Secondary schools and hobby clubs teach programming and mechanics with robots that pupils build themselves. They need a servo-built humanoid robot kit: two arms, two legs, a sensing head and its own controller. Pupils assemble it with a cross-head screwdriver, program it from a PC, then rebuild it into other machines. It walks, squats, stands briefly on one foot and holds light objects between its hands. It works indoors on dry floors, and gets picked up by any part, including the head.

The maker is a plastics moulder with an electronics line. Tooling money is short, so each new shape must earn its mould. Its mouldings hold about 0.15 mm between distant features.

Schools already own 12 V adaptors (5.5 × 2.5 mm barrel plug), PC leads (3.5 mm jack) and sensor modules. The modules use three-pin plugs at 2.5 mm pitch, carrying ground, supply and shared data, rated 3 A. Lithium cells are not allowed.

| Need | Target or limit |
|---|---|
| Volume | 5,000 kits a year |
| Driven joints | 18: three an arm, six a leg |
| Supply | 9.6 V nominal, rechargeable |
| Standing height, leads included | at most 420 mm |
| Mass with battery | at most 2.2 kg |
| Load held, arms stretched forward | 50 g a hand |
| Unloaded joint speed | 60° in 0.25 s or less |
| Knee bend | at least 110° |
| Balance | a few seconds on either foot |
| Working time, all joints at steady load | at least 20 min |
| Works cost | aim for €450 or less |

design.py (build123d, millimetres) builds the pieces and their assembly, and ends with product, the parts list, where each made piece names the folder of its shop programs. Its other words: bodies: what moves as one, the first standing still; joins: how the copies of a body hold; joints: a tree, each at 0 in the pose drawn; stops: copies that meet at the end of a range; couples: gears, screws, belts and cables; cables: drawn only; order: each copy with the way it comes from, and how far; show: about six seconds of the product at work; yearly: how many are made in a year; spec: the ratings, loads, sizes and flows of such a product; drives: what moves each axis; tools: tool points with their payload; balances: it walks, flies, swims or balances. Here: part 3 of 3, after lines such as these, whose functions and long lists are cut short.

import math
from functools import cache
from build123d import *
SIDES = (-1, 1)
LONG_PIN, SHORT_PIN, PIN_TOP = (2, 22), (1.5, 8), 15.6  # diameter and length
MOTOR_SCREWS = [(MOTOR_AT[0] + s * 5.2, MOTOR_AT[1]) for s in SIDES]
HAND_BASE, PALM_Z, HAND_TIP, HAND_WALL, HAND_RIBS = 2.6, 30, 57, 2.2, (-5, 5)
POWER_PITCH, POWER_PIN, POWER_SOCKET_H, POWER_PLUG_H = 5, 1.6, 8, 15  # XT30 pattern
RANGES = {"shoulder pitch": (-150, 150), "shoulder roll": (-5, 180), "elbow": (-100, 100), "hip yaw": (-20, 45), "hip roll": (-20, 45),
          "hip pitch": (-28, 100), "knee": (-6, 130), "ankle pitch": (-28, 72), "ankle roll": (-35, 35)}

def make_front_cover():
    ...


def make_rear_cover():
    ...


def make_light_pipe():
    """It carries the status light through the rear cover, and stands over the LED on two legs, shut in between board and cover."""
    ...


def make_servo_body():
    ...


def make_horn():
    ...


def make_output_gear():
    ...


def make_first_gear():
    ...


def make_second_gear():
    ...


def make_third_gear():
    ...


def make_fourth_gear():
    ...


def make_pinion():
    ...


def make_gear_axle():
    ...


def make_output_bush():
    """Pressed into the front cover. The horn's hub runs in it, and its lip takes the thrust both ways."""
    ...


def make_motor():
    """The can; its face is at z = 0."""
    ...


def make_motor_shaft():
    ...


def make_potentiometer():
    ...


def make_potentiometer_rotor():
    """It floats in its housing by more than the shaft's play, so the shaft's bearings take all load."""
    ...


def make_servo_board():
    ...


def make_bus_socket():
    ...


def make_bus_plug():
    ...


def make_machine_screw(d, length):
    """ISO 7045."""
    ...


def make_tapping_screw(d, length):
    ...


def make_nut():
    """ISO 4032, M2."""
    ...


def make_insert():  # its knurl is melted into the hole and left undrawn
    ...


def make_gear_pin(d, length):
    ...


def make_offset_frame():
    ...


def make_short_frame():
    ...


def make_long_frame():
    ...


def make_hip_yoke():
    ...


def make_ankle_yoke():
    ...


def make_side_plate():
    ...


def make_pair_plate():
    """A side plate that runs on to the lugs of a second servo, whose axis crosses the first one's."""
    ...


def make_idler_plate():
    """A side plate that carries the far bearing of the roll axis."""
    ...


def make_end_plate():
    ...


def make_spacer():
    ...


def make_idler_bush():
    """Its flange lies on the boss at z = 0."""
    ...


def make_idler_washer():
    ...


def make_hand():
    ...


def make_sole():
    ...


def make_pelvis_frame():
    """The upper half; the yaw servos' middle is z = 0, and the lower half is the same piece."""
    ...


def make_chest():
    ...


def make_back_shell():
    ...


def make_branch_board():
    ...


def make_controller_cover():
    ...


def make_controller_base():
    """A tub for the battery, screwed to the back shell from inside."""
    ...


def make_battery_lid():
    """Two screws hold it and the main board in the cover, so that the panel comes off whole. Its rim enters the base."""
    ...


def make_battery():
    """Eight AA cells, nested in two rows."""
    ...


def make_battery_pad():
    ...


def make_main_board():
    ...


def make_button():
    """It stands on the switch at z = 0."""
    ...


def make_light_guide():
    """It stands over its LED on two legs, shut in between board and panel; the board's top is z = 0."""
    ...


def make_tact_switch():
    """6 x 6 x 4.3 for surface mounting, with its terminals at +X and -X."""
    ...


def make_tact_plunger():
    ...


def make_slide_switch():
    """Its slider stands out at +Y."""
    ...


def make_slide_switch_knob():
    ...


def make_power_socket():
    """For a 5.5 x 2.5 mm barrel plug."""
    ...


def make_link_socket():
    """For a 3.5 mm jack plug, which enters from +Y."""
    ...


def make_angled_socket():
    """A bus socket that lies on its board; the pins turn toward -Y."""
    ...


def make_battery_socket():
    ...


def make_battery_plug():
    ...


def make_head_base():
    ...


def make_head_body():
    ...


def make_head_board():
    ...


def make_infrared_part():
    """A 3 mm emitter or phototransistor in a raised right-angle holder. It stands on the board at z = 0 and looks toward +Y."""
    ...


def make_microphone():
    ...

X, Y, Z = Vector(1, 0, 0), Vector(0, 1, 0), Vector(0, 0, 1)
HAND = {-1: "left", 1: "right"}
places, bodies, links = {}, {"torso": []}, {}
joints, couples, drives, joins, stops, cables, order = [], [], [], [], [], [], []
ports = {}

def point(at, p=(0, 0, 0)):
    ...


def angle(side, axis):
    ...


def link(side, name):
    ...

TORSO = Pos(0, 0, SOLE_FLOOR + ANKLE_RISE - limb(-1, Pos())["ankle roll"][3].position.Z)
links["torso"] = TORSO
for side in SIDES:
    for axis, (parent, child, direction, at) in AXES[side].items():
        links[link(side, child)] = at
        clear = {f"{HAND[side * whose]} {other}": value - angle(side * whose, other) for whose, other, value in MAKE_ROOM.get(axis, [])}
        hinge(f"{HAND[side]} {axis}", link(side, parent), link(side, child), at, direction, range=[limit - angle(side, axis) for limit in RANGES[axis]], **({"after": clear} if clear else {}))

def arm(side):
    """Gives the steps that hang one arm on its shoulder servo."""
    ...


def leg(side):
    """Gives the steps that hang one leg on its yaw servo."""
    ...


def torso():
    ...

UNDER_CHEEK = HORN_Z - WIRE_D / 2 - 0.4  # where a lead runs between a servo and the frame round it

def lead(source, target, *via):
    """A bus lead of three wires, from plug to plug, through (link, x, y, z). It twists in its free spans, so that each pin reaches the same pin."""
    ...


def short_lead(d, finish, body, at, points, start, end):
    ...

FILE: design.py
def battery_leads(cells):
    """They run from the pack's far end along its side, so that the panel lifts off before they are unplugged."""
    for side, colour in zip(SIDES, ("red plastic", "black plastic")):
        x, y, z = point(TORSO.inverse() * cells, (side * POWER_PITCH / 2, 0, POWER_PLUG_H - 1.9))
        loop = [(35.6, -37.5, 85.5), (34.6, -36, 91), (34.4, -40, 96)] if side < 0 else [(35.3, -41.5, 89.5), (34.4, -42, 94), (33, -45, 98.5)]
        run = -47.5 - side * 1.2
        short_lead(1.8, colour, "torso", TORSO, [(x, y, z), *loop, (31.2 - side, run, 104), (30.5, run, 114), (25.3, run + 0.9, 121)], Y, -X)


def port(name, x=None, y=None, z=None):
    """The socket of that board which lies nearest to a place in its link."""
    body = ports[name][0][0]
    return min(ports[name], key=lambda found: sum(abs(v - w) for v, w in zip((x, y, z), (links[body].inverse() * found[1]).position) if v is not None))


def bus():
    """All leads; a way's points are given for the right side and mirrored for the left."""
    lead(port("head", x=5), port("panel"), *[("torso", *p) for p in [(7, -3, 182), (13, -11, 188), (22, -25, 187), (32, -45, 178), (37, -65, 161), (34, -80, 140), (29, -83, 123), (26, -77, 116.5)]])
    for side in SIDES:
        hand, left = HAND[side], side < 0
        on = lambda name, *points: [(link(side, name), side * x, y, z) for x, y, z in points]
        socket = lambda axis, **place: port(f"{hand} {axis}", **place)
        gap = UNDER_CHEEK

        trunk = [(36.5, -36, 86), (31, -24, 86.5), (22, -19.3, 85.5), (14, -18.5, 82)] if left else [(36.5, -36, 116), (31, -24, 115.5), (22, -19.3, 112), (15, -19, 102), (12, -18.5, 88)]
        lead(port("trunks", side * 36), port("branch", side * 6, z=101), *on("torso", *trunk, (7, -12.5, 80), (5, -4.5, 83), (5.2, -0.5, 93), (5.6, 8, 100)))  # its loop lets the panel lift off
        lead(port("branch", side * 6, z=108), socket("shoulder pitch", y=-5), *on("torso", (4.6, 7, 108), (4.6, -1, 104.5)))
        if left:
            lead(port("sides", -44), socket("shoulder roll", x=-5), *on("torso", (48.5, -57.5, 98)), *on("upper arm", (-24, -62, 4), (-29, -73, -11), (-26, -76, -22), (-13, -64, -24), (0, -41, -22), (5, -25, -16)))
            lead(socket("shoulder roll", x=5), socket("elbow", x=-5), *on("upper arm", (-5.5, -25, -17), (-10, -38, -34), (-10, -46, -48), (-6, -46, -59)), *on("forearm", (1, -37, -7), (5, -25, -14)))
        else:
            lead(port("sides", 44), socket("shoulder roll", x=-5), *on("torso", (48, -56, 97)), *on("upper arm", (-37, -57, -16), (-39, -63, -36), (-31, -61, -46), (-19, -51, -43), (-11, -35, -26), (-5.5, -24, -16.5)))
            lead(socket("shoulder roll", x=5), socket("elbow", x=5), *on("upper arm", (4.5, -25, -17), (-1, -36, -31), (-7, -44, -50), (-9, -44, -65)), *on("forearm", (3, -36, -11), (5, -25, -14)))

        lead(port("branch", side * 6, z=94), socket("hip yaw", x=side * 28),
             *on("torso", (5.4, 12.5, 89), (4.5, 13, 80), (3.5, 13, 66), (3, 8, 50), (5, 12, 38), (9, 24, 42), (14, 35, 49.5), (22, 43, 51), (35, 48, 56), (39, 44, 68), (32, 30, 71.5), (28, 19.5, 71.6)))
        lead(socket("hip yaw", x=side * 38), socket("hip roll", x=side * 5), *on("torso", (43, 14.8, 72.3), (54, 18, 72), (60, 23, 62), (61, 15, 46)),
             *on("hip block", (29, -27, 22), (33, -33, 7), (28, -33, -10), (21.3, -34.9, -15.9), (15.3, -36.5, -13.4), (14.2, -34.2, -2.1), (14.8, -21.1, 0.9), (11.8, -15.4, 1.8), (7, -13.5, -1.1), (5.3, -14.4, -10.5)))
        lead(socket("hip pitch", y=-5), socket("hip roll", x=-side * 5),
             *on("hip block", (gap, -5.6, -11), (gap, -7.6, -4), (gap, -10, 2), (16.5, -14.5, 6.5), (11, -15.6, 8.5), (0, -15.6, 9), (-8.5, -15, 1), (-7, -14.3, -7), (-5.2, -14.2, -11.5)))
        lead(socket("hip pitch", y=5), socket("knee", z=5), *on("hip block", (gap, 5.6, -11), (gap, 7.6, -4), (gap, 10, 2), (gap, 15.5, 6), (24, 21, 9)),
             *on("thigh", *([(32, 30, 11), (41, 41, -3), (46, 47, -33), (43, 42, -62), (35, 29, -74)] if left else [(38, 21, 6), (53, 17, -21), (58, 14, -50), (48, 16, -73)])), *on("shin", (27, 35, 2), (gap, 29, 5), (gap, 18.2, 5)))
        lead(socket("knee", z=-5), socket("ankle pitch", y=5), *on("shin", (gap, 18.2, -5), (gap, 24, -5.5)),
             *on("shin", *([(27, 29, -8), (39, 28, -24), (46, 27, -57), (40, 29, -85)] if left else [(31, 29, -10), (48, 28, -33), (54, 28, -60), (47, 30, -83)])),
             *on("ankle block", (27, 21, -15), (gap, 15.5, -7), (gap, 10, -2), (gap, 7.6, 4), (gap, 5.6, 11)))
        lead(socket("ankle pitch", y=-5), socket("ankle roll", x=side * 5), *on("ankle block", (gap, -5.6, 11), (gap, -7.6, 4), (gap, -10.5, -2), (15.5, -15, -4.5), (10, -15, -1.5), (7, -14.5, 5), (5.2, -14.4, 11)))


steps = torso()
for side in SIDES:
    steps += leg(side) + arm(side)
order.extend(steps)
bus()


def copies(piece, shape):
    return [type(shape)(shape.wrapped.Moved(at.wrapped)) for at in places[piece]]


if __name__ == "__main__":
    assembly = Compound(children=[
        *copies("Chest", make_chest()),  # Chest
        *copies("Back shell", make_back_shell()),  # Back shell
        *copies("Controller cover", make_controller_cover()),  # Controller cover
        *copies("Controller base", make_controller_base()),  # Controller base
        *copies("Battery lid", make_battery_lid()),  # Battery lid
        *copies("Battery pad", make_battery_pad()),  # Battery pad
        *copies("Button", make_button()),  # Button
        *copies("Mode button", make_button()),  # Mode button
        *copies("Light pipe", make_light_pipe()),  # Light pipe
        *copies("Light guide", make_light_guide()),  # Light guide
        *copies("Main board", make_main_board()),  # Main board
        *copies("Branch board", make_branch_board()),  # Branch board
        *copies("Head base", make_head_base()),  # Head base
        *copies("Head body", make_head_body()),  # Head body
        *copies("Head board", make_head_board()),  # Head board

        *copies("Pelvis frame", make_pelvis_frame()),  # Pelvis frame
        *copies("Offset frame", make_offset_frame()),  # Offset frame
        *copies("Short frame", make_short_frame()),  # Short frame
        *copies("Long frame", make_long_frame()),  # Long frame
        *copies("Hip yoke", make_hip_yoke()),  # Hip yoke
        *copies("Ankle yoke", make_ankle_yoke()),  # Ankle yoke
        *copies("End plate", make_end_plate()),  # End plate
        *copies("Side plate", make_side_plate()),  # Side plate
        *copies("Pair plate", make_pair_plate()),  # Pair plate
        *copies("Idler plate", make_idler_plate()),  # Idler plate
        *copies("Spacer", make_spacer()),  # Spacer
        *copies("Hand", make_hand()),  # Hand
        *copies("Sole", make_sole()),  # Sole
        *copies("Idler bush", make_idler_bush()),  # Idler bush
        *copies("Idler washer", make_idler_washer()),  # Idler washer
        *copies("Front cover", make_front_cover()),  # Front cover
        *copies("Servo body", make_servo_body()),  # Servo body
        *copies("Rear cover", make_rear_cover()),  # Rear cover
        *copies("Horn", make_horn()),  # Horn
        *copies("Output gear", make_output_gear()),  # Output gear
        *copies("Output bush", make_output_bush()),  # Output bush
        *copies("First gear", make_first_gear()),  # First gear
        *copies("Second gear", make_second_gear()),  # Second gear
        *copies("Third gear", make_third_gear()),  # Third gear
        *copies("Fourth gear", make_fourth_gear()),  # Fourth gear
        *copies("Gear axle", make_gear_axle()),  # Gear axle
        *copies("Pinion", make_pinion()),  # Pinion
        *copies("Servo board", make_servo_board()),  # Servo board
        *copies("Motor", make_motor()),  # Motor
        *copies("Motor shaft", make_motor_shaft()),  # Motor shaft
        *copies("Potentiometer", make_potentiometer()),  # Potentiometer
        *copies("Potentiometer rotor", make_potentiometer_rotor()),  # Potentiometer rotor
        *copies("Bus socket", make_bus_socket()),  # Bus socket
        *copies("Panel socket", make_bus_socket()),  # Panel socket
        *copies("Angled bus socket", make_angled_socket()),  # Angled bus socket
        *copies("Bus plug", make_bus_plug()),  # Bus plug
        *copies("Battery socket", make_battery_socket()),  # Battery socket
        *copies("Battery plug", make_battery_plug()),  # Battery plug
        *copies("Battery", make_battery()),  # Battery
        *copies("Power switch", make_slide_switch()),  # Power switch
        *copies("Power switch slider", make_slide_switch_knob()),  # Power switch slider
        *copies("Tactile switch", make_tact_switch()),  # Tactile switch
        *copies("Tactile switch plunger", make_tact_plunger()),  # Tactile switch plunger
        *copies("Power socket", make_power_socket()),  # Power socket
        *copies("PC socket", make_link_socket()),  # PC socket
        *copies("Infrared emitter", make_infrared_part()),  # Infrared emitter
        *copies("Phototransistor", make_infrared_part()),  # Phototransistor
        *copies("Microphone", make_microphone()),  # Microphone
        *copies("Long gear pin", make_gear_pin(*LONG_PIN)),  # Long gear pin
        *copies("Short gear pin", make_gear_pin(*SHORT_PIN)),  # Short gear pin
        *copies("Screw M1.6x5", make_machine_screw(1.6, 5)),  # Screw M1.6x5
        *copies("Screw M2x6", make_machine_screw(2, 6)),  # Screw M2x6
        *copies("Screw M2x8", make_machine_screw(2, 8)),  # Screw M2x8
        *copies("Screw M2x10", make_machine_screw(2, 10)),  # Screw M2x10
        *copies("Screw M3x10", make_machine_screw(3, 10)),  # Screw M3x10
        *copies("Tapping screw 1.7x5", make_tapping_screw(1.7, 5)),  # Tapping screw 1.7x5
        *copies("Tapping screw 1.7x29", make_tapping_screw(1.7, 29)),  # Tapping screw 1.7x29
        *copies("Tapping screw 2x6", make_tapping_screw(2, 6)),  # Tapping screw 2x6
        *copies("Tapping screw 2x8", make_tapping_screw(2, 8)),  # Tapping screw 2x8
        *copies("Tapping screw 2x14", make_tapping_screw(2, 14)),  # Tapping screw 2x14
        *copies("Tapping screw 2.6x8", make_tapping_screw(2.6, 8)),  # Tapping screw 2.6x8
        *copies("Nut M2", make_nut()),  # Nut M2
        *copies("Insert M3", make_insert()),  # Insert M3
    ])


def made(folder, material, finish):
    return {"folder": folder, "material": material, "finish": finish}


def bought(name, material, finish, grams, **more):
    return {"bought": name, "material": material, "finish": finish, "grams": grams, **more}


def standard(name):  # the machine screws carry a locking patch, which their names leave out
    return {"bought": name, "finish": "zinc steel"}


def move(seconds, **angles):
    return {"seconds": seconds, "move": {f"{HAND[side]} {axis.replace('_', ' ')}": value - angle(side, axis.replace("_", " ")) for axis, pair in angles.items() for side, value in zip(SIDES, pair)}}


WHITE, GREY, BLACK, RED = "#e4e4e2 plastic", "#a4a8a8 plastic", "#1c1c1f plastic", "#c8202a plastic"
MOTOR = "brushed DC motor 17 x 20, 10 V, 13000 rpm, 1.5 A and 11 mN m stalled, knurled shaft 1.5"
POTENTIOMETER = "rotary position sensor 10k, flat potentiometer 11 x 12, endless, floating rotor with 4 mm D hole"
SWITCH = "slide switch SPDT, angled, 2.5 mm travel, 30 V 0.5 A"
TACTILE = "tactile switch 6 x 6 x 4.3, surface mount, 1.6 N"

product = {
    "name": "Kit humanoid robot with 18 bus servos",
    "yearly": 5000,
    "pieces": {
        "Chest": made("chest", "ABS", GREY),
        "Back shell": made("back_shell", "ABS", GREY),
        "Controller cover": made("controller_cover", "ABS", GREY),
        "Controller base": made("controller_base", "ABS", GREY),
        "Battery lid": made("battery_lid", "ABS", GREY),
        "Battery pad": made("battery_pad", "foam", "black rubber"),
        "Button": made("button", "ABS", GREY),
        "Mode button": made("button", "ABS", RED),
        "Light pipe": made("light_pipe", "PC", "clear"),
        "Light guide": made("light_guide", "PC", "#55585a plastic"),
        "Main board": made("main_board", "FR4", "green"),
        "Branch board": made("branch_board", "FR4", "green"),
        "Head base": made("head_base", "PA6-GF30", BLACK),
        "Head body": made("head_body", "PA6-GF30", BLACK),
        "Head board": made("head_board", "FR4", "green"),
        "Pelvis frame": made("pelvis_frame", "PC-ABS", WHITE),
        "Offset frame": made("offset_frame", "PC-ABS", WHITE),
        "Short frame": made("short_frame", "PC-ABS", WHITE),
        "Long frame": made("long_frame", "PC-ABS", WHITE),
        "Hip yoke": made("hip_yoke", "PC-ABS", WHITE),
        "Ankle yoke": made("ankle_yoke", "PC-ABS", WHITE),
        "End plate": made("end_plate", "PC-ABS", WHITE),
        "Side plate": made("side_plate", "PC-ABS", WHITE),
        "Pair plate": made("pair_plate", "PC-ABS", WHITE),
        "Idler plate": made("idler_plate", "PC-ABS", WHITE),
        "Spacer": made("spacer", "PC-ABS", WHITE),
        "Hand": made("hand", "ABS", GREY),
        "Sole": made("sole", "ABS", GREY),
        "Idler bush": made("idler_bush", "acetal (POM)", WHITE),
        "Idler washer": made("idler_washer", "acetal (POM)", WHITE),
        "Front cover": made("front_cover", "PA6-GF30", BLACK),
        "Servo body": made("servo_body", "PA6-GF30", BLACK),
        "Rear cover": made("rear_cover", "PA6-GF30", BLACK),
        "Horn": made("horn", "PA6-GF30", BLACK),
        "Output gear": made("output_gear", "PA6-GF30", BLACK),
        "Output bush": made("output_bush", "acetal (POM)", WHITE),
        "First gear": made("first_gear", "acetal (POM)", BLACK),
        "Second gear": made("second_gear", "PA6-GF30", WHITE),
        "Third gear": made("third_gear", "PA6-GF30", WHITE),
        "Fourth gear": made("fourth_gear", "PA6-GF30", BLACK),
        "Gear axle": made("gear_axle", "bearing steel 100Cr6", "ground steel"),
        "Pinion": made("pinion", "brass C360", "brass"),
        "Servo board": made("servo_board", "FR4", "green"),
        "Motor": bought(MOTOR, "steel", "zinc steel", 21, threads=[{"male": False, "d": 1.6, "pitch": 0.35, "from": [x, 0, 0], "to": [x, 0, -3.2]} for x, _ in MOTOR_SCREWS]),
        "Motor shaft": bought(MOTOR, "steel", "steel", 0.2),
        "Potentiometer": bought(POTENTIOMETER, "PBT-GF30", BLACK, 0.3),
        "Potentiometer rotor": bought(POTENTIOMETER, "acetal (POM)", WHITE, 0.05),
        "Bus socket": bought("board socket, 3 pins at 2.5 mm, upright, 3 A", "PA6", BLACK, 0.3),
        "Panel socket": bought("board socket, 3 pins at 2.5 mm, upright, 3 A, white", "PA6", WHITE, 0.3),
        "Angled bus socket": bought("board socket, 3 pins at 2.5 mm, angled, 3 A", "PA6", WHITE, 0.3),
        "Bus plug": bought("crimp plug, 3 pins at 2.5 mm, keyed, 3 A", "PA6", WHITE, 0.3),
        "Battery socket": bought("board socket XT30, 2 pins at 5 mm, upright, 15 A, 30 A peak", "PA6", "#e0b020 plastic", 0.9),
        "Battery plug": bought("plug XT30, 2 pins at 5 mm, keyed, 15 A, 30 A peak", "PA6", "#e0b020 plastic", 1),
        "Battery": bought("NiMH battery pack 9.6 V 2300 mAh, 8 AA cells, sleeved, with resettable fuse", "steel", "#2f7d4a plastic", 225),
        "Power switch": bought(SWITCH, "steel", "zinc steel", 1),
        "Power switch slider": bought(SWITCH, "acetal (POM)", RED, 0.2),
        "Tactile switch": bought(TACTILE, "PA6", BLACK, 0.25),
        "Tactile switch plunger": bought(TACTILE, "acetal (POM)", BLACK, 0.03),
        "Power socket": bought("DC barrel socket 5.5 x 2.5, upright, for boards, 24 V 5 A", "PBT-GF30", BLACK, 1),
        "PC socket": bought("jack socket for boards 3.5 mm, stereo, 5 mm high", "PBT-GF30", BLACK, 0.6),
        "Infrared emitter": bought("infrared LED 3 mm in a raised right-angle holder, 940 nm, 50 mA, 0.08 W", "PC", "#2a2a38 plastic", 0.3),
        "Phototransistor": bought("phototransistor 3 mm in a raised right-angle holder, 940 nm", "PC", BLACK, 0.3),
        "Microphone": bought("miniature electret insert, 4 mm, surface mount", "aluminium", "aluminium", 0.1),
        "Long gear pin": bought("hardened dowel pin 2 m6 x 22, steel, ISO 8734", "hardened steel, 60 HRC", "ground steel", 0.54),
        "Short gear pin": {"bought": "ISO2338 1.5x8"},
        "Screw M1.6x5": standard("ISO7045 M1.6x5"),
        "Screw M2x6": standard("ISO7045 M2x6"),
        "Screw M2x8": standard("ISO7045 M2x8"),
        "Screw M2x10": standard("ISO7045 M2x10"),
        "Screw M3x10": standard("ISO7045 M3x10"),
        "Tapping screw 1.7x5": standard("TAPPING 1.7x5"),
        "Tapping screw 1.7x29": standard("TAPPING 1.7x29"),
        "Tapping screw 2x6": standard("TAPPING 2x6"),
        "Tapping screw 2x8": standard("TAPPING 2x8"),
        "Tapping screw 2x14": standard("TAPPING 2x14"),
        "Tapping screw 2.6x8": standard("TAPPING 2.6x8"),
        "Nut M2": standard("ISO4032 M2"),
        "Insert M3": {"bought": "INSERT M3x4"},
    },
    "bodies": bodies,
    "joins": joins,
    "joints": joints,
    "stops": stops,
    "couples": couples,
    "drives": drives,
    "tools": [{"on": f"Hand-{k + 1}", "at": point(at, (0, 0, HAND_TIP - 2)), "payload_kg": 0.05} for k, at in enumerate(places["Hand"])],
    "balances": True,
    # Rails: BUS, 9.6 V from the NiMH pack (15 A plug, 0.8 mm2) or 12 V 5 A from the jack, which is shut off if reversed or outside 11 to 13.4 V.
    #   The jack has its own slow 5 A fuse. While it feeds the bus, the main board measures its current, charging included, and lowers all torque limits together above 4.5 A.
    #   Both pass a slow 12 A fuse and a transistor that the power switch turns on; the switch is the only stop. The robot draws 5.9 A at its rated torques.
    #   CHARGE, 1 A from the bus through a SEPIC converter, while the adaptor is in; the controller ends it at the pack's voltage dip, or after three hours.
    #   5 V logic, from the bus: 0.8 A on the main board, 0.15 A on each servo board and on the head board.
    # Motors: each of the 18 (0.3 A steady, 1.5 A stalled) hangs by two leads on the 5 A transistor bridge of its servo's board. There are no brakes.
    # Angle sensors: each potentiometer is soldered to its servo's board and feeds an analogue input, as do supply divider and thermometer.
    # Head: three emitters (one transistor), with the buzzer.
    # Bus leads (ground, supply, data; 0.4 mm2, the kit's 3 A plugs): panel socket to head; each side socket to shoulder roll, then elbow (3 A stalled);
    #   each trunk to its own half of the branch board, and from there to shoulder pitch and to hip yaw, then hip roll, hip pitch, knee, ankle pitch, ankle roll.
    #   A trunk bears 2.2 A at rated torques, and more only in short peaks: the main board measures its current and lowers its servos' torque limit after
    #   half a second over 3 A. Behind that stands a resettable 3 A fuse for each trunk.
    "cables": cables,
    "order": order,
    "show": [
        move(1.4, shoulder_roll=(100, 100), elbow=(50, 50), hip_yaw=(20, 20)),
        move(1.6, shoulder_pitch=(85, 85), shoulder_roll=(5, 5), elbow=(-25, -25), hip_yaw=(0, 0), hip_pitch=(40, 40), knee=(75, 75), ankle_pitch=(35, 35)),
        move(1.5, shoulder_pitch=(40, -40), shoulder_roll=(30, 30), hip_roll=(-14, 14), ankle_roll=(14, -14), hip_pitch=(0, 0), knee=(0, 0), ankle_pitch=(0, 0)),
        move(1.2, hip_pitch=(0, 40), knee=(0, 70), ankle_pitch=(0, 30)),
        move(1.2, hip_pitch=(0, 0), knee=(0, 0), ankle_pitch=(0, 0)),
        {"seconds": 1.5, "move": {f"{HAND[side]} {axis}": 0 for side in SIDES for axis in RANGES}},
    ],
    "spec": {"grams": 1905, "volts": 9.6},
}
